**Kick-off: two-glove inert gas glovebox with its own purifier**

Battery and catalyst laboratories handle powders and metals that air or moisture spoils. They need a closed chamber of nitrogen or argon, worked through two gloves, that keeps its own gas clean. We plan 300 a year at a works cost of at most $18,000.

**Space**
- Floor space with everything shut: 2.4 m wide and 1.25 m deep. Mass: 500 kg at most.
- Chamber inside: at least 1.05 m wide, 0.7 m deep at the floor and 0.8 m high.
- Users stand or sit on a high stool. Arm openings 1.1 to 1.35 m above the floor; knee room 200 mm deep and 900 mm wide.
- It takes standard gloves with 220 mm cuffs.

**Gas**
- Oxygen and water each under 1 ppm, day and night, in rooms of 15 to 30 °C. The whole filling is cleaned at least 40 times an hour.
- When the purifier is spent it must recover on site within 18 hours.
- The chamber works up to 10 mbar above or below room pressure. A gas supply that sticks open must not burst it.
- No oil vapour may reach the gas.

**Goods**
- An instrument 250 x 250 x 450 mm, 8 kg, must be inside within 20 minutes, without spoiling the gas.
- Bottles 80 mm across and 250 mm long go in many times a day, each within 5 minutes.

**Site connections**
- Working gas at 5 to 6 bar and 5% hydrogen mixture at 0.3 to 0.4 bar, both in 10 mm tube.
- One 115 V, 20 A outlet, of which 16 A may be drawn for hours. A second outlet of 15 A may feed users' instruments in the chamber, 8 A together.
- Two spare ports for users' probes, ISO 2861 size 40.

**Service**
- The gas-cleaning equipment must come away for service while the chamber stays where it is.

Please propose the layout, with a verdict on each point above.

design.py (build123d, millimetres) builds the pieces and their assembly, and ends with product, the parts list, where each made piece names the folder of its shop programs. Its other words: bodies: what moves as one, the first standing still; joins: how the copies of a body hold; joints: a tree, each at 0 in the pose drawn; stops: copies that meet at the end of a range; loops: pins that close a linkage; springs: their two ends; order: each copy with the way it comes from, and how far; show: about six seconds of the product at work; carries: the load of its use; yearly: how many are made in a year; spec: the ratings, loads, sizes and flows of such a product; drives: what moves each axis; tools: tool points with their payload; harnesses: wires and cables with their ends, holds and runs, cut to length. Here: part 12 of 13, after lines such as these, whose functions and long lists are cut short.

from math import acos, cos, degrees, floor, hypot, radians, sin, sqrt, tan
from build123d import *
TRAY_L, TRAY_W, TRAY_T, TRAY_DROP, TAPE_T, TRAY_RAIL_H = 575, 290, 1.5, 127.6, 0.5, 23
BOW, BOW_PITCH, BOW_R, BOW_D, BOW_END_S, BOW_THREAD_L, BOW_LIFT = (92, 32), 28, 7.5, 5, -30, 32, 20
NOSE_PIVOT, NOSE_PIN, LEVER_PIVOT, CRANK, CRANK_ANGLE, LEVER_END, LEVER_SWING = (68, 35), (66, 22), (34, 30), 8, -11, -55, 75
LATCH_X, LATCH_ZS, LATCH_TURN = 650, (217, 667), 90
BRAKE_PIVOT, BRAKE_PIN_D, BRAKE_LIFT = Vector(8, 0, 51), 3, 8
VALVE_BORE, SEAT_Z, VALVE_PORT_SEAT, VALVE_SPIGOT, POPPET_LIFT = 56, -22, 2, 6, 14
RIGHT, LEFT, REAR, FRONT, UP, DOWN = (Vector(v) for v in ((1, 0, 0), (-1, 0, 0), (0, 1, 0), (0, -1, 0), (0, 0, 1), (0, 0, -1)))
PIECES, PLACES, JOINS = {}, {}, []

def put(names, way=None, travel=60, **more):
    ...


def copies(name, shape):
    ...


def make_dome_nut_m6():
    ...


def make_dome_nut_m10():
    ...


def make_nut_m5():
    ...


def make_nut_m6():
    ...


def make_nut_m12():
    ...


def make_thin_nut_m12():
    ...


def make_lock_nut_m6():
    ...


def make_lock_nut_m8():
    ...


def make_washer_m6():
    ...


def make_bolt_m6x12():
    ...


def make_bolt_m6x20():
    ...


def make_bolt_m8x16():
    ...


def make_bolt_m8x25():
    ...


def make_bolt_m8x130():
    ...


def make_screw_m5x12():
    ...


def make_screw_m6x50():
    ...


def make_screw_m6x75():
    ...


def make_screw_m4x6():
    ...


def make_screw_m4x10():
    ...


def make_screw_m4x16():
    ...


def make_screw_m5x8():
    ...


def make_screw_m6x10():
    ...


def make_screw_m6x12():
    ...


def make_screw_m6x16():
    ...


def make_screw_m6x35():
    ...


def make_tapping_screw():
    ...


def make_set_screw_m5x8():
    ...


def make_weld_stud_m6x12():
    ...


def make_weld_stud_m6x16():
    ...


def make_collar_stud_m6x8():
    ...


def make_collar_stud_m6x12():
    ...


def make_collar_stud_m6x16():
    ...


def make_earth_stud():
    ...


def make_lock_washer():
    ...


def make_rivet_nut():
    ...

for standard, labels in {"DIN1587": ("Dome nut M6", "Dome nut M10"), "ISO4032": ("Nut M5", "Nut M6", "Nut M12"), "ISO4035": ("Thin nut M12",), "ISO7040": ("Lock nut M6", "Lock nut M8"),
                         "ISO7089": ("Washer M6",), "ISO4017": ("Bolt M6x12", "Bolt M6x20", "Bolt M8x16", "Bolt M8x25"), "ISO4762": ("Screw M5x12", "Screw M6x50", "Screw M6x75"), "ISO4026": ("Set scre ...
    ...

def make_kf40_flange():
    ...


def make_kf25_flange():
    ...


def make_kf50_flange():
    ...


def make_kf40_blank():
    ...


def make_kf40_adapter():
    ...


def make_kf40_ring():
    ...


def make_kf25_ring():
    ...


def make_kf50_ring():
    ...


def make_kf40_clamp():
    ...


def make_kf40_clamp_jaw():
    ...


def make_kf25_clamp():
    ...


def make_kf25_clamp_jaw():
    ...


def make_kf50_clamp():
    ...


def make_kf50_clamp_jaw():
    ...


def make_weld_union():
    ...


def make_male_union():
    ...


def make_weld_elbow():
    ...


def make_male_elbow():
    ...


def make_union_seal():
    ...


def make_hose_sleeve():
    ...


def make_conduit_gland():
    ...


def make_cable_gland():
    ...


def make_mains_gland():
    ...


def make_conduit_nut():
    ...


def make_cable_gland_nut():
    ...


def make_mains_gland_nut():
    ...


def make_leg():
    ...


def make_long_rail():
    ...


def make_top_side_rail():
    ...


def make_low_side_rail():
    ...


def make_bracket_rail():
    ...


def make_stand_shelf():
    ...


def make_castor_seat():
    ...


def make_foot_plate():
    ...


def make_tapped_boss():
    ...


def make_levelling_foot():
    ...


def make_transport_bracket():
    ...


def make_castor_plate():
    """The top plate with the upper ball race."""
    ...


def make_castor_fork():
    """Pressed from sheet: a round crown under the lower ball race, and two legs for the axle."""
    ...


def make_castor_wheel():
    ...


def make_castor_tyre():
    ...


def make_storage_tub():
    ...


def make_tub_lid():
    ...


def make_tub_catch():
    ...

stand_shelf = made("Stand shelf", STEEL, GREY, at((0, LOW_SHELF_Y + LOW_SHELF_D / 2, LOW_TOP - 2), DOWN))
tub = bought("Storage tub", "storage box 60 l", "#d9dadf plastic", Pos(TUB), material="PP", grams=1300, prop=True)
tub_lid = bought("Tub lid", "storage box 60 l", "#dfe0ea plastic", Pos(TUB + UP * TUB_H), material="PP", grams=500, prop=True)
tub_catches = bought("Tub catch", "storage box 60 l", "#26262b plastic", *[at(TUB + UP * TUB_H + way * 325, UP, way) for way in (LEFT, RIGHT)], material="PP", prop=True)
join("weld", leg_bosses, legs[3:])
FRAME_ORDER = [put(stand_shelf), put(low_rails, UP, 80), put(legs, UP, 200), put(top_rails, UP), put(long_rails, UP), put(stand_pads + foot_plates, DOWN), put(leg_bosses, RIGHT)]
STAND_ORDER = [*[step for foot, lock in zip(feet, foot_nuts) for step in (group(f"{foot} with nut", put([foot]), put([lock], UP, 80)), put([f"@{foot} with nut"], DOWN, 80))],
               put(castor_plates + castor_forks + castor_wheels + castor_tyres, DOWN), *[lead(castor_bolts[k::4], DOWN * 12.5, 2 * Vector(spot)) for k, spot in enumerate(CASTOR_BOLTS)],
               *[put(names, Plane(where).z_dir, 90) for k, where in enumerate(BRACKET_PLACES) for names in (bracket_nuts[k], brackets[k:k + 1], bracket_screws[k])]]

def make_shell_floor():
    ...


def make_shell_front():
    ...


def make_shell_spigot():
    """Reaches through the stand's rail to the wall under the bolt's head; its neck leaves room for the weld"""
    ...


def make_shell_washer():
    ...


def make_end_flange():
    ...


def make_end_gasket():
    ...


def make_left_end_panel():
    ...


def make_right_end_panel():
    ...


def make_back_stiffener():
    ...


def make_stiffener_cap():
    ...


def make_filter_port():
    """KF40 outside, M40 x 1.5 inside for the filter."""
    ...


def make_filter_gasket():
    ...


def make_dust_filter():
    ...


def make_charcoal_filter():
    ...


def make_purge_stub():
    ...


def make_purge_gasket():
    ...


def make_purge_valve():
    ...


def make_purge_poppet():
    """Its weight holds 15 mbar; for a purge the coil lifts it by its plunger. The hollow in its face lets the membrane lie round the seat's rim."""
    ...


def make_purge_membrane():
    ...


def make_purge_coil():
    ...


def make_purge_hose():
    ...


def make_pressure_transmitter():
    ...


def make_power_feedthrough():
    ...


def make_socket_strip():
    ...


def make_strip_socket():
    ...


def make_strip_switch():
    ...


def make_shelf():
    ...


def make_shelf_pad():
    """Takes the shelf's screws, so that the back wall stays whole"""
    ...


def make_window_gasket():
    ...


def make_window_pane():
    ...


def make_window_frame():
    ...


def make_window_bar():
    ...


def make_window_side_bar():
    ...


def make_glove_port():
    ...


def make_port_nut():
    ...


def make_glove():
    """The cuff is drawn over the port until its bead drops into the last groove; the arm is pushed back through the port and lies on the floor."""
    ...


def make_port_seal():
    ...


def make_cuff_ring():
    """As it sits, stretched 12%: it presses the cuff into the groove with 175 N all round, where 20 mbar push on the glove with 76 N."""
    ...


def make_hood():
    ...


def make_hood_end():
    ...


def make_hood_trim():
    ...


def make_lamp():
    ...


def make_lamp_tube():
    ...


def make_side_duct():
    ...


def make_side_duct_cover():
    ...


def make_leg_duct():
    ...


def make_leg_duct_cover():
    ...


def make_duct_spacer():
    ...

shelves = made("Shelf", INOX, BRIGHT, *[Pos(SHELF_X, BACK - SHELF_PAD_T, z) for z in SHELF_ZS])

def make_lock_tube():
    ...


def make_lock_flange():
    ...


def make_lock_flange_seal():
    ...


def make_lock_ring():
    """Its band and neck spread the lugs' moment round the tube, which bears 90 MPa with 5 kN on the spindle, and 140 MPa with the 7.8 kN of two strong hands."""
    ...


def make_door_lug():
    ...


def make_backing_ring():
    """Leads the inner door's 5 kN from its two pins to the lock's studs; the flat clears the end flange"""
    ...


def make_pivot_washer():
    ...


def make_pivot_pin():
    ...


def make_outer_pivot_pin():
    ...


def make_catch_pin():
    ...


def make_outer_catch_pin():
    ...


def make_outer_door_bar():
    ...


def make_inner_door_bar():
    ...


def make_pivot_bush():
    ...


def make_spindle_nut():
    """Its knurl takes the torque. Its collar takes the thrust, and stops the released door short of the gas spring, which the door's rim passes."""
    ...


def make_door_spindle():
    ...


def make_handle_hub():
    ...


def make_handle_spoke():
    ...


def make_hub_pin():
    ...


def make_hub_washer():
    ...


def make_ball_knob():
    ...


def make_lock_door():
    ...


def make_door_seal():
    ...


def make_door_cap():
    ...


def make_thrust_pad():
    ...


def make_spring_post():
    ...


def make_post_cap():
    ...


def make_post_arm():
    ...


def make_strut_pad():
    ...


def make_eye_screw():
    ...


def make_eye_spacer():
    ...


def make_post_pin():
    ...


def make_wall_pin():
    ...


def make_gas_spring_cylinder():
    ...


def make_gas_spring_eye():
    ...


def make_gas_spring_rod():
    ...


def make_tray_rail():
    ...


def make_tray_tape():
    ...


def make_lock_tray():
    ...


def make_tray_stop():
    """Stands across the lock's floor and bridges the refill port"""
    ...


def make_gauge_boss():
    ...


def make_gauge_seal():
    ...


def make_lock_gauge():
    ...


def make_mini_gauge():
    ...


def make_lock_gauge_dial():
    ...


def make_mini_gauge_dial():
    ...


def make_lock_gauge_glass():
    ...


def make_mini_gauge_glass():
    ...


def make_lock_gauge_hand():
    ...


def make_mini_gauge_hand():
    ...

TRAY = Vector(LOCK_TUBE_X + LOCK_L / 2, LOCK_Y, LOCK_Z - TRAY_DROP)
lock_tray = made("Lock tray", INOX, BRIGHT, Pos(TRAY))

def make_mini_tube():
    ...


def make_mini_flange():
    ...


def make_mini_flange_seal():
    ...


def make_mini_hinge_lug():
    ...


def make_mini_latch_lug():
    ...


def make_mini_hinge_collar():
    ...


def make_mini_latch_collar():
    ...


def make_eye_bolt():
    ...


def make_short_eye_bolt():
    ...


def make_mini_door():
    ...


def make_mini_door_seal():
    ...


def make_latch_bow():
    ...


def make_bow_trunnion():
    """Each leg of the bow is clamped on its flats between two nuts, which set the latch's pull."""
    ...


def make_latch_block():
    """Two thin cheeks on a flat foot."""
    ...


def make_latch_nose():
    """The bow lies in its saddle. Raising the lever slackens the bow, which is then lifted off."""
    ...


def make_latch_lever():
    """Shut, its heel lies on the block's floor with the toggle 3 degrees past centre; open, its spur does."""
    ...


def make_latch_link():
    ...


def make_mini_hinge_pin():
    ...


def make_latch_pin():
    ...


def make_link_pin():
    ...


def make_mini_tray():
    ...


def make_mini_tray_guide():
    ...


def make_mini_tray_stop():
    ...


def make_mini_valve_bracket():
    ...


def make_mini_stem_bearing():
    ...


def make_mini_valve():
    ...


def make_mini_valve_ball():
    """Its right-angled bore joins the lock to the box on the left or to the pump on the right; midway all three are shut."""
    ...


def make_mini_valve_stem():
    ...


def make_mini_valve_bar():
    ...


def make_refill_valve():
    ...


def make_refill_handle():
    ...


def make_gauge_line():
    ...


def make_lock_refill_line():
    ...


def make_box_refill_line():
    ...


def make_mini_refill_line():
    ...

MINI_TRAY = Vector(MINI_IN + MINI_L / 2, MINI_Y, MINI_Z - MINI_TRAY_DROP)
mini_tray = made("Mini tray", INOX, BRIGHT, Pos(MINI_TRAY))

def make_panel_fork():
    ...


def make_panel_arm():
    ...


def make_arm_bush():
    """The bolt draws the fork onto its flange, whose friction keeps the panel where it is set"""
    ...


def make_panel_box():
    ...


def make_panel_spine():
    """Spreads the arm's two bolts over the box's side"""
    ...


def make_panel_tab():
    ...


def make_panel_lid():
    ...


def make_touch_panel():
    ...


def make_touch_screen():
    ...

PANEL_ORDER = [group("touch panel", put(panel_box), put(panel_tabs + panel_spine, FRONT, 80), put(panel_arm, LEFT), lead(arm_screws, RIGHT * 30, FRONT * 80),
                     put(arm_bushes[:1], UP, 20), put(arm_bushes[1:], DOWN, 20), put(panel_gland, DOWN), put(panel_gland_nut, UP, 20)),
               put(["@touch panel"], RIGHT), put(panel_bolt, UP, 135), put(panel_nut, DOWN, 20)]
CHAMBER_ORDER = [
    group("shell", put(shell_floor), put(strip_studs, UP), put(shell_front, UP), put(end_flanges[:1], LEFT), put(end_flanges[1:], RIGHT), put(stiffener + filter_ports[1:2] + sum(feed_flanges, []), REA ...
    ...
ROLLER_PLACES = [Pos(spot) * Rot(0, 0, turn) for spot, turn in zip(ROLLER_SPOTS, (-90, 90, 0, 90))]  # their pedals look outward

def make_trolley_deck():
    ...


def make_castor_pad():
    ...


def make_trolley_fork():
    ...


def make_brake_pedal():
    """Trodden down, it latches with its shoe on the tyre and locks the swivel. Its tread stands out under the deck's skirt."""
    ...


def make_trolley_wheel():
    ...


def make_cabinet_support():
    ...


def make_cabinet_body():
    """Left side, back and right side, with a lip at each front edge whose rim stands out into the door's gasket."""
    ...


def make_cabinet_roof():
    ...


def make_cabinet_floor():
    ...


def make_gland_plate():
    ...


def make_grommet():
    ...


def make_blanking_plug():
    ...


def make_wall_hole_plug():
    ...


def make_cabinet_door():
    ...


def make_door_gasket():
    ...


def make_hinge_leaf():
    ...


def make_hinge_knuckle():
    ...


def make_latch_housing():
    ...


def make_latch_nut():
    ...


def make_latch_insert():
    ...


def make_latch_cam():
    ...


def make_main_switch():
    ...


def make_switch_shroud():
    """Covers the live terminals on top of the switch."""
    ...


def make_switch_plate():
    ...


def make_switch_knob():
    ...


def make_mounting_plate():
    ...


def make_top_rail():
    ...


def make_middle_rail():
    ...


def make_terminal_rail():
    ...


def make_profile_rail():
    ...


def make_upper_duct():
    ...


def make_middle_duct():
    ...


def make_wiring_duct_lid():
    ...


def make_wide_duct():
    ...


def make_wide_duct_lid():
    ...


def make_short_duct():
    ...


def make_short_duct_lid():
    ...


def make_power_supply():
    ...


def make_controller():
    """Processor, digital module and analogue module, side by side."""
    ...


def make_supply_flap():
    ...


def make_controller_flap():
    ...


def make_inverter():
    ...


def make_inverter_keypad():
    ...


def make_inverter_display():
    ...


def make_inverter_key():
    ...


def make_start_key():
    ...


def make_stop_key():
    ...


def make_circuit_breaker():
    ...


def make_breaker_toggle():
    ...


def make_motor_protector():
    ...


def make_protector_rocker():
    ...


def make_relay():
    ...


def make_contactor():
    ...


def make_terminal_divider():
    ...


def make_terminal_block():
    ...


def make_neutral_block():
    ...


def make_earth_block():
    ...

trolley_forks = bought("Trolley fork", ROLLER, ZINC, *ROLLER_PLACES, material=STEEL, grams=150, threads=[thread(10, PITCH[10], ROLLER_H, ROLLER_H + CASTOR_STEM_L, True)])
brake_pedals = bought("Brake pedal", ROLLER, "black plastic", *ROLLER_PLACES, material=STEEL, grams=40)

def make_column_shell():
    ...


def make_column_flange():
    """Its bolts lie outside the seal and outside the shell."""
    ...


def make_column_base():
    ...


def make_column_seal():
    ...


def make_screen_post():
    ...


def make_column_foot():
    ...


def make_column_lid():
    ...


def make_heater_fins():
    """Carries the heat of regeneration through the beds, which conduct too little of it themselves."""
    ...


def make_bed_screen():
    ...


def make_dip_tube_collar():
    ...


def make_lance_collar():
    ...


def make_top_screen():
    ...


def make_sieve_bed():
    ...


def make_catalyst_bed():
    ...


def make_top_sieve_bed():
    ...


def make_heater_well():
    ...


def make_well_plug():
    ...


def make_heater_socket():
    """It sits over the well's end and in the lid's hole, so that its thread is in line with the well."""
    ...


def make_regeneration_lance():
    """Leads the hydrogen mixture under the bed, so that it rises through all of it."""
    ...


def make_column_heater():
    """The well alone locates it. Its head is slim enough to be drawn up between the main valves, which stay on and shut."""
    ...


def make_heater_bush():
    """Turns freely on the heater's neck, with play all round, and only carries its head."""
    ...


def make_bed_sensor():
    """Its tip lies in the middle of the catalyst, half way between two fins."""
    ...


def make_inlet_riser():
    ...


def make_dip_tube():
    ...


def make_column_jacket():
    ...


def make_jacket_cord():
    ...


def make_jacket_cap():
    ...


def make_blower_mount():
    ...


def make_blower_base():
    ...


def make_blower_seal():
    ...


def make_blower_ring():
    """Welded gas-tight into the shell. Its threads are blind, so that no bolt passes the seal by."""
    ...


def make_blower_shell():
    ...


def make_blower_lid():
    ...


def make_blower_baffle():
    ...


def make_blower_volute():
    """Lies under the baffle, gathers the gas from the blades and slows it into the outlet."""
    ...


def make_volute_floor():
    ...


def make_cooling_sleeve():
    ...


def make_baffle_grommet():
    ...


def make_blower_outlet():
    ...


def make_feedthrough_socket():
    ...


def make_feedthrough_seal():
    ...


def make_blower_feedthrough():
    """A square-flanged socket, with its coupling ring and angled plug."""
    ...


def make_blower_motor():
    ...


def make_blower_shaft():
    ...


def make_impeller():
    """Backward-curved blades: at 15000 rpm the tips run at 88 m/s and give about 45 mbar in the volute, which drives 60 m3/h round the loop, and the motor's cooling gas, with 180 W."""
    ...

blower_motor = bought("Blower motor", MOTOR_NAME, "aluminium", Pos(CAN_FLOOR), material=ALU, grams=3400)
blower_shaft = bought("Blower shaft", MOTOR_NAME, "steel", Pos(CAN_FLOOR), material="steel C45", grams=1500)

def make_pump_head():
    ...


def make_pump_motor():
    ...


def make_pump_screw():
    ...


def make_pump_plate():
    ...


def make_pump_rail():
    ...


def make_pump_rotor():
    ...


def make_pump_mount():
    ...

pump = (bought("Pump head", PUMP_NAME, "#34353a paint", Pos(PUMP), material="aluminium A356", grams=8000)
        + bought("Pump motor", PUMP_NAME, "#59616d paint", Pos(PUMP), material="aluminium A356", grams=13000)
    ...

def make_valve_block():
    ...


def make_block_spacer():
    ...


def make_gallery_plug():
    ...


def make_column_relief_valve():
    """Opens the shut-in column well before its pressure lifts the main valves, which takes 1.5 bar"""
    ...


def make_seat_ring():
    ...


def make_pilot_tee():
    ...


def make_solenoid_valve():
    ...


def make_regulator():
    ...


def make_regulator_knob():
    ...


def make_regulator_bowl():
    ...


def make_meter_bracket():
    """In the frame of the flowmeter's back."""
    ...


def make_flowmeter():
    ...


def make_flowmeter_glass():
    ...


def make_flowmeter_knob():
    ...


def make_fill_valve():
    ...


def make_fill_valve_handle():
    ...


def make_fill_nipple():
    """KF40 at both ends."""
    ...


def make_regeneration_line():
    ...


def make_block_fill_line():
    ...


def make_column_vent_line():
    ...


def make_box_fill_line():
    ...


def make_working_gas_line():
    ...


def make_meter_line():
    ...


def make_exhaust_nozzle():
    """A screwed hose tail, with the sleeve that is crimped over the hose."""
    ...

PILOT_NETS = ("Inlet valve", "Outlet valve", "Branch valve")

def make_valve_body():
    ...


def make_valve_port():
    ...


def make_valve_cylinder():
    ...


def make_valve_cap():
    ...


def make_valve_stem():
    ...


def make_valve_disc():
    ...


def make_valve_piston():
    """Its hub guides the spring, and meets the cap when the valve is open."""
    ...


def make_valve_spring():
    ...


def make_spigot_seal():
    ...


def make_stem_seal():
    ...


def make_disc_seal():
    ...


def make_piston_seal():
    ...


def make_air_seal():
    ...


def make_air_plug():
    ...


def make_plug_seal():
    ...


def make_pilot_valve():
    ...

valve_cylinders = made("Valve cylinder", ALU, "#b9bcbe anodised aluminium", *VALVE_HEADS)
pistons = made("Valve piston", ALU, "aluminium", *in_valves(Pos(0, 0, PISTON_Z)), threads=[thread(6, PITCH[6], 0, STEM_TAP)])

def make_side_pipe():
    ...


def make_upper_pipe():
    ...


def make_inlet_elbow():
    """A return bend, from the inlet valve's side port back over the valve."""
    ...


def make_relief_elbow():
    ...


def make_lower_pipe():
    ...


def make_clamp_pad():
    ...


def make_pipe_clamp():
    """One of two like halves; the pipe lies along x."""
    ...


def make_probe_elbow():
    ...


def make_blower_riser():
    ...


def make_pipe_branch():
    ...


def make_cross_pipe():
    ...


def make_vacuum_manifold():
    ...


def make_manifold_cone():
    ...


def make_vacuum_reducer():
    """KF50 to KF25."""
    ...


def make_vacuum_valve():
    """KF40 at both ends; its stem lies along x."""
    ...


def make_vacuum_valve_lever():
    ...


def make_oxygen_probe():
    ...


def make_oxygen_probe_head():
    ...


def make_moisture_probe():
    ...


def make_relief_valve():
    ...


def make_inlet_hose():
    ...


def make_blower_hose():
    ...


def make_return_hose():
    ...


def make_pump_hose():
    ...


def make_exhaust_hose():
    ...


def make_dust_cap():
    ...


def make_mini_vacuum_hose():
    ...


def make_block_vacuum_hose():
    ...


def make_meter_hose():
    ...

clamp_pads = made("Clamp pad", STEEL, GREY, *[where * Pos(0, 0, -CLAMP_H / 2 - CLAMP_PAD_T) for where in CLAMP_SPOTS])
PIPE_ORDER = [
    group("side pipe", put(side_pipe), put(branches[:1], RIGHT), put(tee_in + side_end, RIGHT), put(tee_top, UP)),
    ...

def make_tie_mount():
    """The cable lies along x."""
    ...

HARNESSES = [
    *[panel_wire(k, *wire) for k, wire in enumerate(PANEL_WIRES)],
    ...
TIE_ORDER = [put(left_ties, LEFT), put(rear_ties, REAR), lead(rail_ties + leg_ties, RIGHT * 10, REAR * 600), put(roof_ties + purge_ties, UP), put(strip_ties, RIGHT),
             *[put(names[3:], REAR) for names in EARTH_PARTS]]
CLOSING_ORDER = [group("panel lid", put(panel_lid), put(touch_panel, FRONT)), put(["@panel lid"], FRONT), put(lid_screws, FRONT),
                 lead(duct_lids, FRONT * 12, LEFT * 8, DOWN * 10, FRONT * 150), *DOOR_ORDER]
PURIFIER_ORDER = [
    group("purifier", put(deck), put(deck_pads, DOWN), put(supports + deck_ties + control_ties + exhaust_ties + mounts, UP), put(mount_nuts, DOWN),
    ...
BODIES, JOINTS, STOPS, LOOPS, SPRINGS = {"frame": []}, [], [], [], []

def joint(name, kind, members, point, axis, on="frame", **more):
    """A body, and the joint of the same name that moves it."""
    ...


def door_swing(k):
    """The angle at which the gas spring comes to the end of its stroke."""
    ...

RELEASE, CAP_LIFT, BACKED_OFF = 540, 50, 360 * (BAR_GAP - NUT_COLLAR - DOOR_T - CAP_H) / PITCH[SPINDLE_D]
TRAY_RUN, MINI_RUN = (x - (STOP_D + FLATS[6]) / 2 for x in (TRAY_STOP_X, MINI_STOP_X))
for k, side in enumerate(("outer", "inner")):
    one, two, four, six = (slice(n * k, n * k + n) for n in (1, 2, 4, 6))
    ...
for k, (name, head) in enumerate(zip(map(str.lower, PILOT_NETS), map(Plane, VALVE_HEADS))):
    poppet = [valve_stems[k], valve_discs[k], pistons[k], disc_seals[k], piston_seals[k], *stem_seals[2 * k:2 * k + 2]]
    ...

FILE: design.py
for k, where in enumerate(PLACES["Trolley wheel"], 1):
    joint(f"trolley wheel {k}", "hinge", [f"Trolley wheel-{k}"], where.position, Plane(where).z_dir)
for k, (pedal, fork, where) in enumerate(zip(brake_pedals, trolley_forks, ROLLER_PLACES), 1):
    joint(f"castor brake {k}", "hinge", [pedal], (where * Pos(BRAKE_PIVOT)).position, -Plane(where).y_dir, range=[0, BRAKE_LIFT], holds_by=[fork, pedal])  # the latch is the castor's own

if __name__ == "__main__":
    assembly = Compound(children=[
        *copies("Dome nut M6", make_dome_nut_m6()),  # Dome nut M6
        *copies("Dome nut M10", make_dome_nut_m10()),  # Dome nut M10
        *copies("Nut M5", make_nut_m5()),  # Nut M5
        *copies("Nut M6", make_nut_m6()),  # Nut M6
        *copies("Nut M12", make_nut_m12()),  # Nut M12
        *copies("Thin nut M12", make_thin_nut_m12()),  # Thin nut M12
        *copies("Lock nut M6", make_lock_nut_m6()),  # Lock nut M6
        *copies("Lock nut M8", make_lock_nut_m8()),  # Lock nut M8
        *copies("Washer M6", make_washer_m6()),  # Washer M6
        *copies("Bolt M6x12", make_bolt_m6x12()),  # Bolt M6x12
        *copies("Bolt M6x20", make_bolt_m6x20()),  # Bolt M6x20
        *copies("Bolt M8x16", make_bolt_m8x16()),  # Bolt M8x16
        *copies("Bolt M8x25", make_bolt_m8x25()),  # Bolt M8x25
        *copies("Bolt M8x130", make_bolt_m8x130()),  # Bolt M8x130
        *copies("Screw M5x12", make_screw_m5x12()),  # Screw M5x12
        *copies("Screw M6x50", make_screw_m6x50()),  # Screw M6x50
        *copies("Screw M6x75", make_screw_m6x75()),  # Screw M6x75
        *copies("Set screw M5x8", make_set_screw_m5x8()),  # Set screw M5x8
        *copies("Screw M4x6", make_screw_m4x6()),  # Screw M4x6
        *copies("Screw M4x10", make_screw_m4x10()),  # Screw M4x10
        *copies("Screw M4x16", make_screw_m4x16()),  # Screw M4x16
        *copies("Screw M5x8", make_screw_m5x8()),  # Screw M5x8
        *copies("Screw M6x10", make_screw_m6x10()),  # Screw M6x10
        *copies("Screw M6x12", make_screw_m6x12()),  # Screw M6x12
        *copies("Screw M6x16", make_screw_m6x16()),  # Screw M6x16
        *copies("Screw M6x35", make_screw_m6x35()),  # Screw M6x35
        *copies("Tapping screw", make_tapping_screw()),  # Tapping screw
        *copies("Rivet nut", make_rivet_nut()),  # Rivet nut
        *copies("Weld stud M6x12", make_weld_stud_m6x12()),  # Weld stud M6x12
        *copies("Weld stud M6x16", make_weld_stud_m6x16()),  # Weld stud M6x16
        *copies("Collar stud M6x8", make_collar_stud_m6x8()),  # Collar stud M6x8
        *copies("Collar stud M6x12", make_collar_stud_m6x12()),  # Collar stud M6x12
        *copies("Collar stud M6x16", make_collar_stud_m6x16()),  # Collar stud M6x16
        *copies("KF40 blank", make_kf40_blank()),  # KF40 blank
        *copies("KF40 flange", make_kf40_flange()),  # KF40 flange
        *copies("KF40 ring", make_kf40_ring()),  # KF40 ring
        *copies("KF40 clamp", make_kf40_clamp()),  # KF40 clamp
        *copies("KF40 clamp jaw", make_kf40_clamp_jaw()),  # KF40 clamp jaw
        *copies("KF25 flange", make_kf25_flange()),  # KF25 flange
        *copies("KF25 ring", make_kf25_ring()),  # KF25 ring
        *copies("KF25 clamp", make_kf25_clamp()),  # KF25 clamp
        *copies("KF25 clamp jaw", make_kf25_clamp_jaw()),  # KF25 clamp jaw
        *copies("KF50 flange", make_kf50_flange()),  # KF50 flange
        *copies("KF50 ring", make_kf50_ring()),  # KF50 ring
        *copies("KF50 clamp", make_kf50_clamp()),  # KF50 clamp
        *copies("KF50 clamp jaw", make_kf50_clamp_jaw()),  # KF50 clamp jaw
        *copies("Weld union", make_weld_union()),  # Weld union
        *copies("Weld elbow", make_weld_elbow()),  # Weld elbow
        *copies("Male union", make_male_union()),  # Male union
        *copies("Male elbow", make_male_elbow()),  # Male elbow
        *copies("Union seal", make_union_seal()),  # Union seal
        *copies("Conduit gland", make_conduit_gland()),  # Conduit gland
        *copies("Conduit nut", make_conduit_nut()),  # Conduit nut
        *copies("Cable gland", make_cable_gland()),  # Cable gland
        *copies("Cable gland nut", make_cable_gland_nut()),  # Cable gland nut
        *copies("Mains gland", make_mains_gland()),  # Mains gland
        *copies("Mains gland nut", make_mains_gland_nut()),  # Mains gland nut
        *copies("Leg", make_leg()),  # Leg
        *copies("Long rail", make_long_rail()),  # Long rail
        *copies("Top side rail", make_top_side_rail()),  # Top side rail
        *copies("Low side rail", make_low_side_rail()),  # Low side rail
        *copies("Bracket rail", make_bracket_rail()),  # Bracket rail
        *copies("Stand shelf", make_stand_shelf()),  # Stand shelf
        *copies("Castor pad", make_castor_pad()),  # Castor pad
        *copies("Castor seat", make_castor_seat()),  # Castor seat
        *copies("Castor plate", make_castor_plate()),  # Castor plate
        *copies("Foot plate", make_foot_plate()),  # Foot plate
        *copies("Levelling foot", make_levelling_foot()),  # Levelling foot
        *copies("Transport bracket", make_transport_bracket()),  # Transport bracket
        *copies("Castor fork", make_castor_fork()),  # Castor fork
        *copies("Castor wheel", make_castor_wheel()),  # Castor wheel
        *copies("Castor tyre", make_castor_tyre()),  # Castor tyre
        *copies("Storage tub", make_storage_tub()),  # Storage tub
        *copies("Tub lid", make_tub_lid()),  # Tub lid
        *copies("Tub catch", make_tub_catch()),  # Tub catch
        *copies("Tapped boss", make_tapped_boss()),  # Tapped boss
        *copies("Shell floor", make_shell_floor()),  # Shell floor
        *copies("Shell front", make_shell_front()),  # Shell front
        *copies("End flange", make_end_flange()),  # End flange
        *copies("End gasket", make_end_gasket()),  # End gasket
        *copies("Left end panel", make_left_end_panel()),  # Left end panel
        *copies("Right end panel", make_right_end_panel()),  # Right end panel
        *copies("Back stiffener", make_back_stiffener()),  # Back stiffener
        *copies("Stiffener cap", make_stiffener_cap()),  # Stiffener cap
        *copies("Filter port", make_filter_port()),  # Filter port
        *copies("Charcoal filter", make_charcoal_filter()),  # Charcoal filter
        *copies("Dust filter", make_dust_filter()),  # Dust filter
        *copies("Filter gasket", make_filter_gasket()),  # Filter gasket
        *copies("Power feedthrough", make_power_feedthrough()),  # Power feedthrough
        *copies("Pressure transmitter", make_pressure_transmitter()),  # Pressure transmitter
        *copies("Purge stub", make_purge_stub()),  # Purge stub
        *copies("Purge gasket", make_purge_gasket()),  # Purge gasket
        *copies("Purge valve", make_purge_valve()),  # Purge valve
        *copies("Purge poppet", make_purge_poppet()),  # Purge poppet
        *copies("Purge membrane", make_purge_membrane()),  # Purge membrane
        *copies("Purge coil", make_purge_coil()),  # Purge coil
        *copies("Purge hose", make_purge_hose()),  # Purge hose
        *copies("Socket strip", make_socket_strip()),  # Socket strip
        *copies("Strip socket", make_strip_socket()),  # Strip socket
        *copies("Strip switch", make_strip_switch()),  # Strip switch
        *copies("Shelf", make_shelf()),  # Shelf
        *copies("Shelf pad", make_shelf_pad()),  # Shelf pad
        *copies("Shell spigot", make_shell_spigot()),  # Shell spigot
        *copies("Shell washer", make_shell_washer()),  # Shell washer
        *copies("Window gasket", make_window_gasket()),  # Window gasket
        *copies("Window pane", make_window_pane()),  # Window pane
        *copies("Window frame", make_window_frame()),  # Window frame
        *copies("Window bar", make_window_bar()),  # Window bar
        *copies("Window side bar", make_window_side_bar()),  # Window side bar
        *copies("Glove port", make_glove_port()),  # Glove port
        *copies("Port nut", make_port_nut()),  # Port nut
        *copies("Port seal", make_port_seal()),  # Port seal
        *copies("Glove", make_glove()),  # Glove
        *copies("Cuff ring", make_cuff_ring()),  # Cuff ring
        *copies("Hood", make_hood()),  # Hood
        *copies("Hood end", make_hood_end()),  # Hood end
        *copies("Hood trim", make_hood_trim()),  # Hood trim
        *copies("Lamp", make_lamp()),  # Lamp
        *copies("Lamp tube", make_lamp_tube()),  # Lamp tube
        *copies("Side duct", make_side_duct()),  # Side duct
        *copies("Side duct cover", make_side_duct_cover()),  # Side duct cover
        *copies("Duct spacer", make_duct_spacer()),  # Duct spacer
        *copies("Leg duct", make_leg_duct()),  # Leg duct
        *copies("Leg duct cover", make_leg_duct_cover()),  # Leg duct cover
        *copies("Lock tube", make_lock_tube()),  # Lock tube
        *copies("Lock flange", make_lock_flange()),  # Lock flange
        *copies("Lock flange seal", make_lock_flange_seal()),  # Lock flange seal
        *copies("Lock ring", make_lock_ring()),  # Lock ring
        *copies("Door lug", make_door_lug()),  # Door lug
        *copies("Backing ring", make_backing_ring()),  # Backing ring
        *copies("Pivot pin", make_pivot_pin()),  # Pivot pin
        *copies("Pivot washer", make_pivot_washer()),  # Pivot washer
        *copies("Catch pin", make_catch_pin()),  # Catch pin
        *copies("Outer pivot pin", make_outer_pivot_pin()),  # Outer pivot pin
        *copies("Outer catch pin", make_outer_catch_pin()),  # Outer catch pin
        *copies("Outer door bar", make_outer_door_bar()),  # Outer door bar
        *copies("Inner door bar", make_inner_door_bar()),  # Inner door bar
        *copies("Pivot bush", make_pivot_bush()),  # Pivot bush
        *copies("Spindle nut", make_spindle_nut()),  # Spindle nut
        *copies("Door spindle", make_door_spindle()),  # Door spindle
        *copies("Handle hub", make_handle_hub()),  # Handle hub
        *copies("Hub pin", make_hub_pin()),  # Hub pin
        *copies("Hub washer", make_hub_washer()),  # Hub washer
        *copies("Handle spoke", make_handle_spoke()),  # Handle spoke
        *copies("Ball knob", make_ball_knob()),  # Ball knob
        *copies("Lock door", make_lock_door()),  # Lock door
        *copies("Door seal", make_door_seal()),  # Door seal
        *copies("Door cap", make_door_cap()),  # Door cap
        *copies("Thrust pad", make_thrust_pad()),  # Thrust pad
        *copies("Spring post", make_spring_post()),  # Spring post
        *copies("Post cap", make_post_cap()),  # Post cap
        *copies("Post arm", make_post_arm()),  # Post arm
        *copies("Strut pad", make_strut_pad()),  # Strut pad
        *copies("Post pin", make_post_pin()),  # Post pin
        *copies("Wall pin", make_wall_pin()),  # Wall pin
        *copies("Eye spacer", make_eye_spacer()),  # Eye spacer
        *copies("Eye screw", make_eye_screw()),  # Eye screw
        *copies("Gas spring cylinder", make_gas_spring_cylinder()),  # Gas spring cylinder
        *copies("Gas spring eye", make_gas_spring_eye()),  # Gas spring eye
        *copies("Gas spring rod", make_gas_spring_rod()),  # Gas spring rod
        *copies("Tray rail", make_tray_rail()),  # Tray rail
        *copies("Tray tape", make_tray_tape()),  # Tray tape
        *copies("Lock tray", make_lock_tray()),  # Lock tray
        *copies("Tray stop", make_tray_stop()),  # Tray stop
        *copies("Gauge boss", make_gauge_boss()),  # Gauge boss
        *copies("Gauge seal", make_gauge_seal()),  # Gauge seal
        *copies("Lock gauge", make_lock_gauge()),  # Lock gauge
        *copies("Lock gauge dial", make_lock_gauge_dial()),  # Lock gauge dial
        *copies("Lock gauge hand", make_lock_gauge_hand()),  # Lock gauge hand
        *copies("Lock gauge glass", make_lock_gauge_glass()),  # Lock gauge glass
        *copies("Mini tube", make_mini_tube()),  # Mini tube
        *copies("Mini flange", make_mini_flange()),  # Mini flange
        *copies("Mini flange seal", make_mini_flange_seal()),  # Mini flange seal
        *copies("Mini hinge lug", make_mini_hinge_lug()),  # Mini hinge lug
        *copies("Mini latch lug", make_mini_latch_lug()),  # Mini latch lug
        *copies("Mini hinge collar", make_mini_hinge_collar()),  # Mini hinge collar
        *copies("Mini latch collar", make_mini_latch_collar()),  # Mini latch collar
        *copies("Eye bolt", make_eye_bolt()),  # Eye bolt
        *copies("Short eye bolt", make_short_eye_bolt()),  # Short eye bolt
        *copies("Latch bow", make_latch_bow()),  # Latch bow
        *copies("Bow trunnion", make_bow_trunnion()),  # Bow trunnion
        *copies("Mini door", make_mini_door()),  # Mini door
        *copies("Mini door seal", make_mini_door_seal()),  # Mini door seal
        *copies("Latch block", make_latch_block()),  # Latch block
        *copies("Latch lever", make_latch_lever()),  # Latch lever
        *copies("Latch nose", make_latch_nose()),  # Latch nose
        *copies("Latch link", make_latch_link()),  # Latch link
        *copies("Mini hinge pin", make_mini_hinge_pin()),  # Mini hinge pin
        *copies("Latch pin", make_latch_pin()),  # Latch pin
        *copies("Link pin", make_link_pin()),  # Link pin
        *copies("Mini tray", make_mini_tray()),  # Mini tray
        *copies("Mini tray guide", make_mini_tray_guide()),  # Mini tray guide
        *copies("Mini tray stop", make_mini_tray_stop()),  # Mini tray stop
        *copies("Mini valve bracket", make_mini_valve_bracket()),  # Mini valve bracket
        *copies("Mini stem bearing", make_mini_stem_bearing()),  # Mini stem bearing
        *copies("Mini valve", make_mini_valve()),  # Mini valve
        *copies("Mini valve ball", make_mini_valve_ball()),  # Mini valve ball
        *copies("Mini valve stem", make_mini_valve_stem()),  # Mini valve stem
        *copies("Mini valve bar", make_mini_valve_bar()),  # Mini valve bar
        *copies("Refill valve", make_refill_valve()),  # Refill valve
        *copies("Refill handle", make_refill_handle()),  # Refill handle
        *copies("Gauge line", make_gauge_line()),  # Gauge line
        *copies("Lock refill line", make_lock_refill_line()),  # Lock refill line
        *copies("Box refill line", make_box_refill_line()),  # Box refill line
        *copies("Mini refill line", make_mini_refill_line()),  # Mini refill line
        *copies("Mini gauge", make_mini_gauge()),  # Mini gauge
        *copies("Mini gauge dial", make_mini_gauge_dial()),  # Mini gauge dial
        *copies("Mini gauge hand", make_mini_gauge_hand()),  # Mini gauge hand
        *copies("Mini gauge glass", make_mini_gauge_glass()),  # Mini gauge glass
        *copies("Panel fork", make_panel_fork()),  # Panel fork
        *copies("Panel arm", make_panel_arm()),  # Panel arm
        *copies("Arm bush", make_arm_bush()),  # Arm bush
        *copies("Panel box", make_panel_box()),  # Panel box
        *copies("Panel spine", make_panel_spine()),  # Panel spine
        *copies("Panel tab", make_panel_tab()),  # Panel tab
        *copies("Panel lid", make_panel_lid()),  # Panel lid
        *copies("Touch panel", make_touch_panel()),  # Touch panel
        *copies("Touch screen", make_touch_screen()),  # Touch screen
        *copies("Trolley deck", make_trolley_deck()),  # Trolley deck
        *copies("Trolley fork", make_trolley_fork()),  # Trolley fork
        *copies("Trolley wheel", make_trolley_wheel()),  # Trolley wheel
        *copies("Brake pedal", make_brake_pedal()),  # Brake pedal
        *copies("Cabinet support", make_cabinet_support()),  # Cabinet support
        *copies("Cabinet body", make_cabinet_body()),  # Cabinet body
        *copies("Cabinet floor", make_cabinet_floor()),  # Cabinet floor
        *copies("Gland plate", make_gland_plate()),  # Gland plate
        *copies("Cabinet roof", make_cabinet_roof()),  # Cabinet roof
        *copies("Grommet", make_grommet()),  # Grommet
        *copies("Blanking plug", make_blanking_plug()),  # Blanking plug
        *copies("Wall hole plug", make_wall_hole_plug()),  # Wall hole plug
        *copies("Cabinet door", make_cabinet_door()),  # Cabinet door
        *copies("Door gasket", make_door_gasket()),  # Door gasket
        *copies("Hinge leaf", make_hinge_leaf()),  # Hinge leaf
        *copies("Hinge knuckle", make_hinge_knuckle()),  # Hinge knuckle
        *copies("Latch housing", make_latch_housing()),  # Latch housing
        *copies("Latch insert", make_latch_insert()),  # Latch insert
        *copies("Latch nut", make_latch_nut()),  # Latch nut
        *copies("Latch cam", make_latch_cam()),  # Latch cam
        *copies("Main switch", make_main_switch()),  # Main switch
        *copies("Switch shroud", make_switch_shroud()),  # Switch shroud
        *copies("Switch plate", make_switch_plate()),  # Switch plate
        *copies("Switch knob", make_switch_knob()),  # Switch knob
        *copies("Earth stud", make_earth_stud()),  # Earth stud
        *copies("Lock washer", make_lock_washer()),  # Lock washer
        *copies("Mounting plate", make_mounting_plate()),  # Mounting plate
        *copies("Top rail", make_top_rail()),  # Top rail
        *copies("Profile rail", make_profile_rail()),  # Profile rail
        *copies("Middle rail", make_middle_rail()),  # Middle rail
        *copies("Terminal rail", make_terminal_rail()),  # Terminal rail
        *copies("Upper duct", make_upper_duct()),  # Upper duct
        *copies("Middle duct", make_middle_duct()),  # Middle duct
        *copies("Wiring duct lid", make_wiring_duct_lid()),  # Wiring duct lid
        *copies("Wide duct", make_wide_duct()),  # Wide duct
        *copies("Wide duct lid", make_wide_duct_lid()),  # Wide duct lid
        *copies("Short duct", make_short_duct()),  # Short duct
        *copies("Short duct lid", make_short_duct_lid()),  # Short duct lid
        *copies("Power supply", make_power_supply()),  # Power supply
        *copies("Supply flap", make_supply_flap()),  # Supply flap
        *copies("Controller", make_controller()),  # Controller
        *copies("Controller flap", make_controller_flap()),  # Controller flap
        *copies("Inverter", make_inverter()),  # Inverter
        *copies("Inverter keypad", make_inverter_keypad()),  # Inverter keypad
        *copies("Inverter display", make_inverter_display()),  # Inverter display
        *copies("Start key", make_start_key()),  # Start key
        *copies("Stop key", make_stop_key()),  # Stop key
        *copies("Inverter key", make_inverter_key()),  # Inverter key
        *copies("Circuit breaker", make_circuit_breaker()),  # Circuit breaker
        *copies("Motor protector", make_motor_protector()),  # Motor protector
        *copies("Breaker toggle", make_breaker_toggle()),  # Breaker toggle
        *copies("Protector rocker", make_protector_rocker()),  # Protector rocker
        *copies("Relay", make_relay()),  # Relay
        *copies("Contactor", make_contactor()),  # Contactor
        *copies("Terminal block", make_terminal_block()),  # Terminal block
        *copies("Neutral block", make_neutral_block()),  # Neutral block
        *copies("Earth block", make_earth_block()),  # Earth block
        *copies("Terminal divider", make_terminal_divider()),  # Terminal divider
        *copies("Column shell", make_column_shell()),  # Column shell
        *copies("Column flange", make_column_flange()),  # Column flange
        *copies("Column base", make_column_base()),  # Column base
        *copies("Column seal", make_column_seal()),  # Column seal
        *copies("Screen post", make_screen_post()),  # Screen post
        *copies("Column lid", make_column_lid()),  # Column lid
        *copies("Column foot", make_column_foot()),  # Column foot
        *copies("Bed screen", make_bed_screen()),  # Bed screen
        *copies("Dip tube collar", make_dip_tube_collar()),  # Dip tube collar
        *copies("Lance collar", make_lance_collar()),  # Lance collar
        *copies("Top screen", make_top_screen()),  # Top screen
        *copies("Sieve bed", make_sieve_bed()),  # Sieve bed
        *copies("Catalyst bed", make_catalyst_bed()),  # Catalyst bed
        *copies("Top sieve bed", make_top_sieve_bed()),  # Top sieve bed
        *copies("Heater well", make_heater_well()),  # Heater well
        *copies("Well plug", make_well_plug()),  # Well plug
        *copies("Heater fins", make_heater_fins()),  # Heater fins
        *copies("Column heater", make_column_heater()),  # Column heater
        *copies("Heater bush", make_heater_bush()),  # Heater bush
        *copies("Bed sensor", make_bed_sensor()),  # Bed sensor
        *copies("Heater socket", make_heater_socket()),  # Heater socket
        *copies("Regeneration lance", make_regeneration_lance()),  # Regeneration lance
        *copies("Inlet riser", make_inlet_riser()),  # Inlet riser
        *copies("Dip tube", make_dip_tube()),  # Dip tube
        *copies("Column jacket", make_column_jacket()),  # Column jacket
        *copies("Jacket cap", make_jacket_cap()),  # Jacket cap
        *copies("Jacket cord", make_jacket_cord()),  # Jacket cord
        *copies("Blower mount", make_blower_mount()),  # Blower mount
        *copies("Blower base", make_blower_base()),  # Blower base
        *copies("Blower seal", make_blower_seal()),  # Blower seal
        *copies("Blower ring", make_blower_ring()),  # Blower ring
        *copies("Blower shell", make_blower_shell()),  # Blower shell
        *copies("Blower lid", make_blower_lid()),  # Blower lid
        *copies("Blower baffle", make_blower_baffle()),  # Blower baffle
        *copies("Blower volute", make_blower_volute()),  # Blower volute
        *copies("Volute floor", make_volute_floor()),  # Volute floor
        *copies("Cooling sleeve", make_cooling_sleeve()),  # Cooling sleeve
        *copies("Baffle grommet", make_baffle_grommet()),  # Baffle grommet
        *copies("Blower outlet", make_blower_outlet()),  # Blower outlet
        *copies("Feedthrough socket", make_feedthrough_socket()),  # Feedthrough socket
        *copies("Feedthrough seal", make_feedthrough_seal()),  # Feedthrough seal
        *copies("Blower feedthrough", make_blower_feedthrough()),  # Blower feedthrough
        *copies("Blower motor", make_blower_motor()),  # Blower motor
        *copies("Blower shaft", make_blower_shaft()),  # Blower shaft
        *copies("Impeller", make_impeller()),  # Impeller
        *copies("Pump head", make_pump_head()),  # Pump head
        *copies("Pump motor", make_pump_motor()),  # Pump motor
        *copies("Pump rotor", make_pump_rotor()),  # Pump rotor
        *copies("Pump screw", make_pump_screw()),  # Pump screw
        *copies("Pump plate", make_pump_plate()),  # Pump plate
        *copies("Pump rail", make_pump_rail()),  # Pump rail
        *copies("Pump mount", make_pump_mount()),  # Pump mount
        *copies("Valve block", make_valve_block()),  # Valve block
        *copies("Block spacer", make_block_spacer()),  # Block spacer
        *copies("Solenoid valve", make_solenoid_valve()),  # Solenoid valve
        *copies("Seat ring", make_seat_ring()),  # Seat ring
        *copies("Gallery plug", make_gallery_plug()),  # Gallery plug
        *copies("Column relief valve", make_column_relief_valve()),  # Column relief valve
        *copies("Pilot tee", make_pilot_tee()),  # Pilot tee
        *copies("Regeneration line", make_regeneration_line()),  # Regeneration line
        *copies("Column vent line", make_column_vent_line()),  # Column vent line
        *copies("Block fill line", make_block_fill_line()),  # Block fill line
        *copies("Meter line", make_meter_line()),  # Meter line
        *copies("Exhaust nozzle", make_exhaust_nozzle()),  # Exhaust nozzle
        *copies("Working gas line", make_working_gas_line()),  # Working gas line
        *copies("Box fill line", make_box_fill_line()),  # Box fill line
        *copies("Fill nipple", make_fill_nipple()),  # Fill nipple
        *copies("Hose sleeve", make_hose_sleeve()),  # Hose sleeve
        *copies("Fill valve", make_fill_valve()),  # Fill valve
        *copies("Fill valve handle", make_fill_valve_handle()),  # Fill valve handle
        *copies("Regulator", make_regulator()),  # Regulator
        *copies("Regulator knob", make_regulator_knob()),  # Regulator knob
        *copies("Regulator bowl", make_regulator_bowl()),  # Regulator bowl
        *copies("Meter bracket", make_meter_bracket()),  # Meter bracket
        *copies("Flowmeter", make_flowmeter()),  # Flowmeter
        *copies("Flowmeter glass", make_flowmeter_glass()),  # Flowmeter glass
        *copies("Flowmeter knob", make_flowmeter_knob()),  # Flowmeter knob
        *copies("Side pipe", make_side_pipe()),  # Side pipe
        *copies("Upper pipe", make_upper_pipe()),  # Upper pipe
        *copies("Inlet elbow", make_inlet_elbow()),  # Inlet elbow
        *copies("Relief elbow", make_relief_elbow()),  # Relief elbow

        *copies("Lower pipe", make_lower_pipe()),  # Lower pipe
        *copies("Clamp pad", make_clamp_pad()),  # Clamp pad
        *copies("Pipe clamp", make_pipe_clamp()),  # Pipe clamp
        *copies("Probe elbow", make_probe_elbow()),  # Probe elbow
        *copies("Cross pipe", make_cross_pipe()),  # Cross pipe
        *copies("Blower riser", make_blower_riser()),  # Blower riser
        *copies("Pipe branch", make_pipe_branch()),  # Pipe branch
        *copies("Vacuum manifold", make_vacuum_manifold()),  # Vacuum manifold
        *copies("Manifold cone", make_manifold_cone()),  # Manifold cone
        *copies("Vacuum reducer", make_vacuum_reducer()),  # Vacuum reducer
        *copies("KF40 adapter", make_kf40_adapter()),  # KF40 adapter
        *copies("Vacuum valve", make_vacuum_valve()),  # Vacuum valve
        *copies("Vacuum valve lever", make_vacuum_valve_lever()),  # Vacuum valve lever
        *copies("Valve body", make_valve_body()),  # Valve body
        *copies("Valve port", make_valve_port()),  # Valve port
        *copies("Valve cylinder", make_valve_cylinder()),  # Valve cylinder
        *copies("Valve cap", make_valve_cap()),  # Valve cap
        *copies("Valve stem", make_valve_stem()),  # Valve stem
        *copies("Valve disc", make_valve_disc()),  # Valve disc
        *copies("Valve piston", make_valve_piston()),  # Valve piston
        *copies("Valve spring", make_valve_spring()),  # Valve spring
        *copies("Spigot seal", make_spigot_seal()),  # Spigot seal
        *copies("Stem seal", make_stem_seal()),  # Stem seal
        *copies("Disc seal", make_disc_seal()),  # Disc seal
        *copies("Piston seal", make_piston_seal()),  # Piston seal
        *copies("Air seal", make_air_seal()),  # Air seal
        *copies("Air plug", make_air_plug()),  # Air plug
        *copies("Plug seal", make_plug_seal()),  # Plug seal
        *copies("Pilot valve", make_pilot_valve()),  # Pilot valve
        *copies("Oxygen probe", make_oxygen_probe()),  # Oxygen probe
        *copies("Oxygen probe head", make_oxygen_probe_head()),  # Oxygen probe head
        *copies("Moisture probe", make_moisture_probe()),  # Moisture probe
        *copies("Relief valve", make_relief_valve()),  # Relief valve
        *copies("Inlet hose", make_inlet_hose()),  # Inlet hose
        *copies("Blower hose", make_blower_hose()),  # Blower hose
        *copies("Return hose", make_return_hose()),  # Return hose
        *copies("Pump hose", make_pump_hose()),  # Pump hose
        *copies("Exhaust hose", make_exhaust_hose()),  # Exhaust hose
        *copies("Dust cap", make_dust_cap()),  # Dust cap
        *copies("Mini vacuum hose", make_mini_vacuum_hose()),  # Mini vacuum hose
        *copies("Block vacuum hose", make_block_vacuum_hose()),  # Block vacuum hose
        *copies("Meter hose", make_meter_hose()),  # Meter hose
        *copies("Tie mount", make_tie_mount()),  # Tie mount
    ])

product = {
    "name": "Inert gas glovebox with purifier",
    "yearly": 300,

    "pieces": PIECES,
    "bodies": BODIES,
    "joins": JOINS,
    "joints": JOINTS,
    "stops": STOPS,
    "loops": LOOPS,
    "springs": SPRINGS,
    "harnesses": HARNESSES,
    "drives": [
        {"joint": "blower", "by": blower_motor + blower_shaft, "rated": 0.159, "peak": 0.3, "speed": 90000, "brake": False},
        {"joint": "pump", "by": pump[1:3], "rated": 2.2, "peak": 4.5, "speed": 10380, "brake": False},
        *[{"joint": net.lower(), "by": list(parts), "rated": 510, "peak": 610, "speed": 30, "brake": False} for net, *parts in zip(PILOT_NETS, valve_cylinders, pistons)]],
    "tools": [{"on": lock_tray[0], "at": TRAY + UP * TRAY_T, "payload_kg": 10}, {"on": mini_tray[0], "at": MINI_TRAY + UP, "payload_kg": 2}],
    "carries": [*[{"on": [shelf], "newtons": 80} for shelf in shelves], {"on": stand_shelf, "newtons": 300}],
    "order": [*FRAME_ORDER, put(clamp_pads, REAR), *STAND_ORDER, *CHAMBER_ORDER, *PANEL_ORDER, *PURIFIER_ORDER, *TIE_ORDER, *PIPE_ORDER, *CLOSING_ORDER,
              put(tub + tub_lid + tub_catches, FRONT, 800)],
    "show": [
        {"light": True, "seconds": 0.2},
        {"move": {"dust cap": CAP_LIFT, "lower latch": LATCH_TURN, "upper latch": LATCH_TURN}, "seconds": 0.2},
        {"move": {"outer spindle": RELEASE, "outer mini door": 0, "outer mini lever": LEVER_SWING, "blower": 720, "pump": 360}, "seconds": 0.6},
        {"move": {"outer door": door_swing(0), "outer mini bow": BOW_LIFT}, "seconds": 1},
        {"move": {"large tray": TRAY_RUN, "outer mini door": 90}, "seconds": 0.6},
        {"move": {"large tray": 0, "mini tray": MINI_RUN}, "seconds": 0.6},
        {"move": {"outer door": 0, "mini tray": 0}, "seconds": 1},
        {"move": {"outer spindle": 0, "outer mini door": 0}, "seconds": 0.4},
        {"move": {"outer mini bow": 0, "lower latch": 0, "upper latch": 0}, "seconds": 0.2},
        {"move": {"vacuum valve": 90, "outer mini door": 0, "outer mini lever": 0, "cabinet door": 110, "blower": 2160, "pump": 1440, "branch valve": POPPET_LIFT}, "seconds": 0.8},
        {"move": {"vacuum valve": 0, "mini valve": 90, "inlet valve": POPPET_LIFT, "outlet valve": POPPET_LIFT}, "seconds": 0.3},
        {"move": {"refill valve": 90, "mini valve": -90, "inner spindle": RELEASE}, "seconds": 0.5},
        {"move": {"inner door": door_swing(1), "inlet valve": 0, "outlet valve": 0}, "seconds": 0.8},
        {"move": {"large tray": -TRAY_RUN}, "seconds": 0.6}],
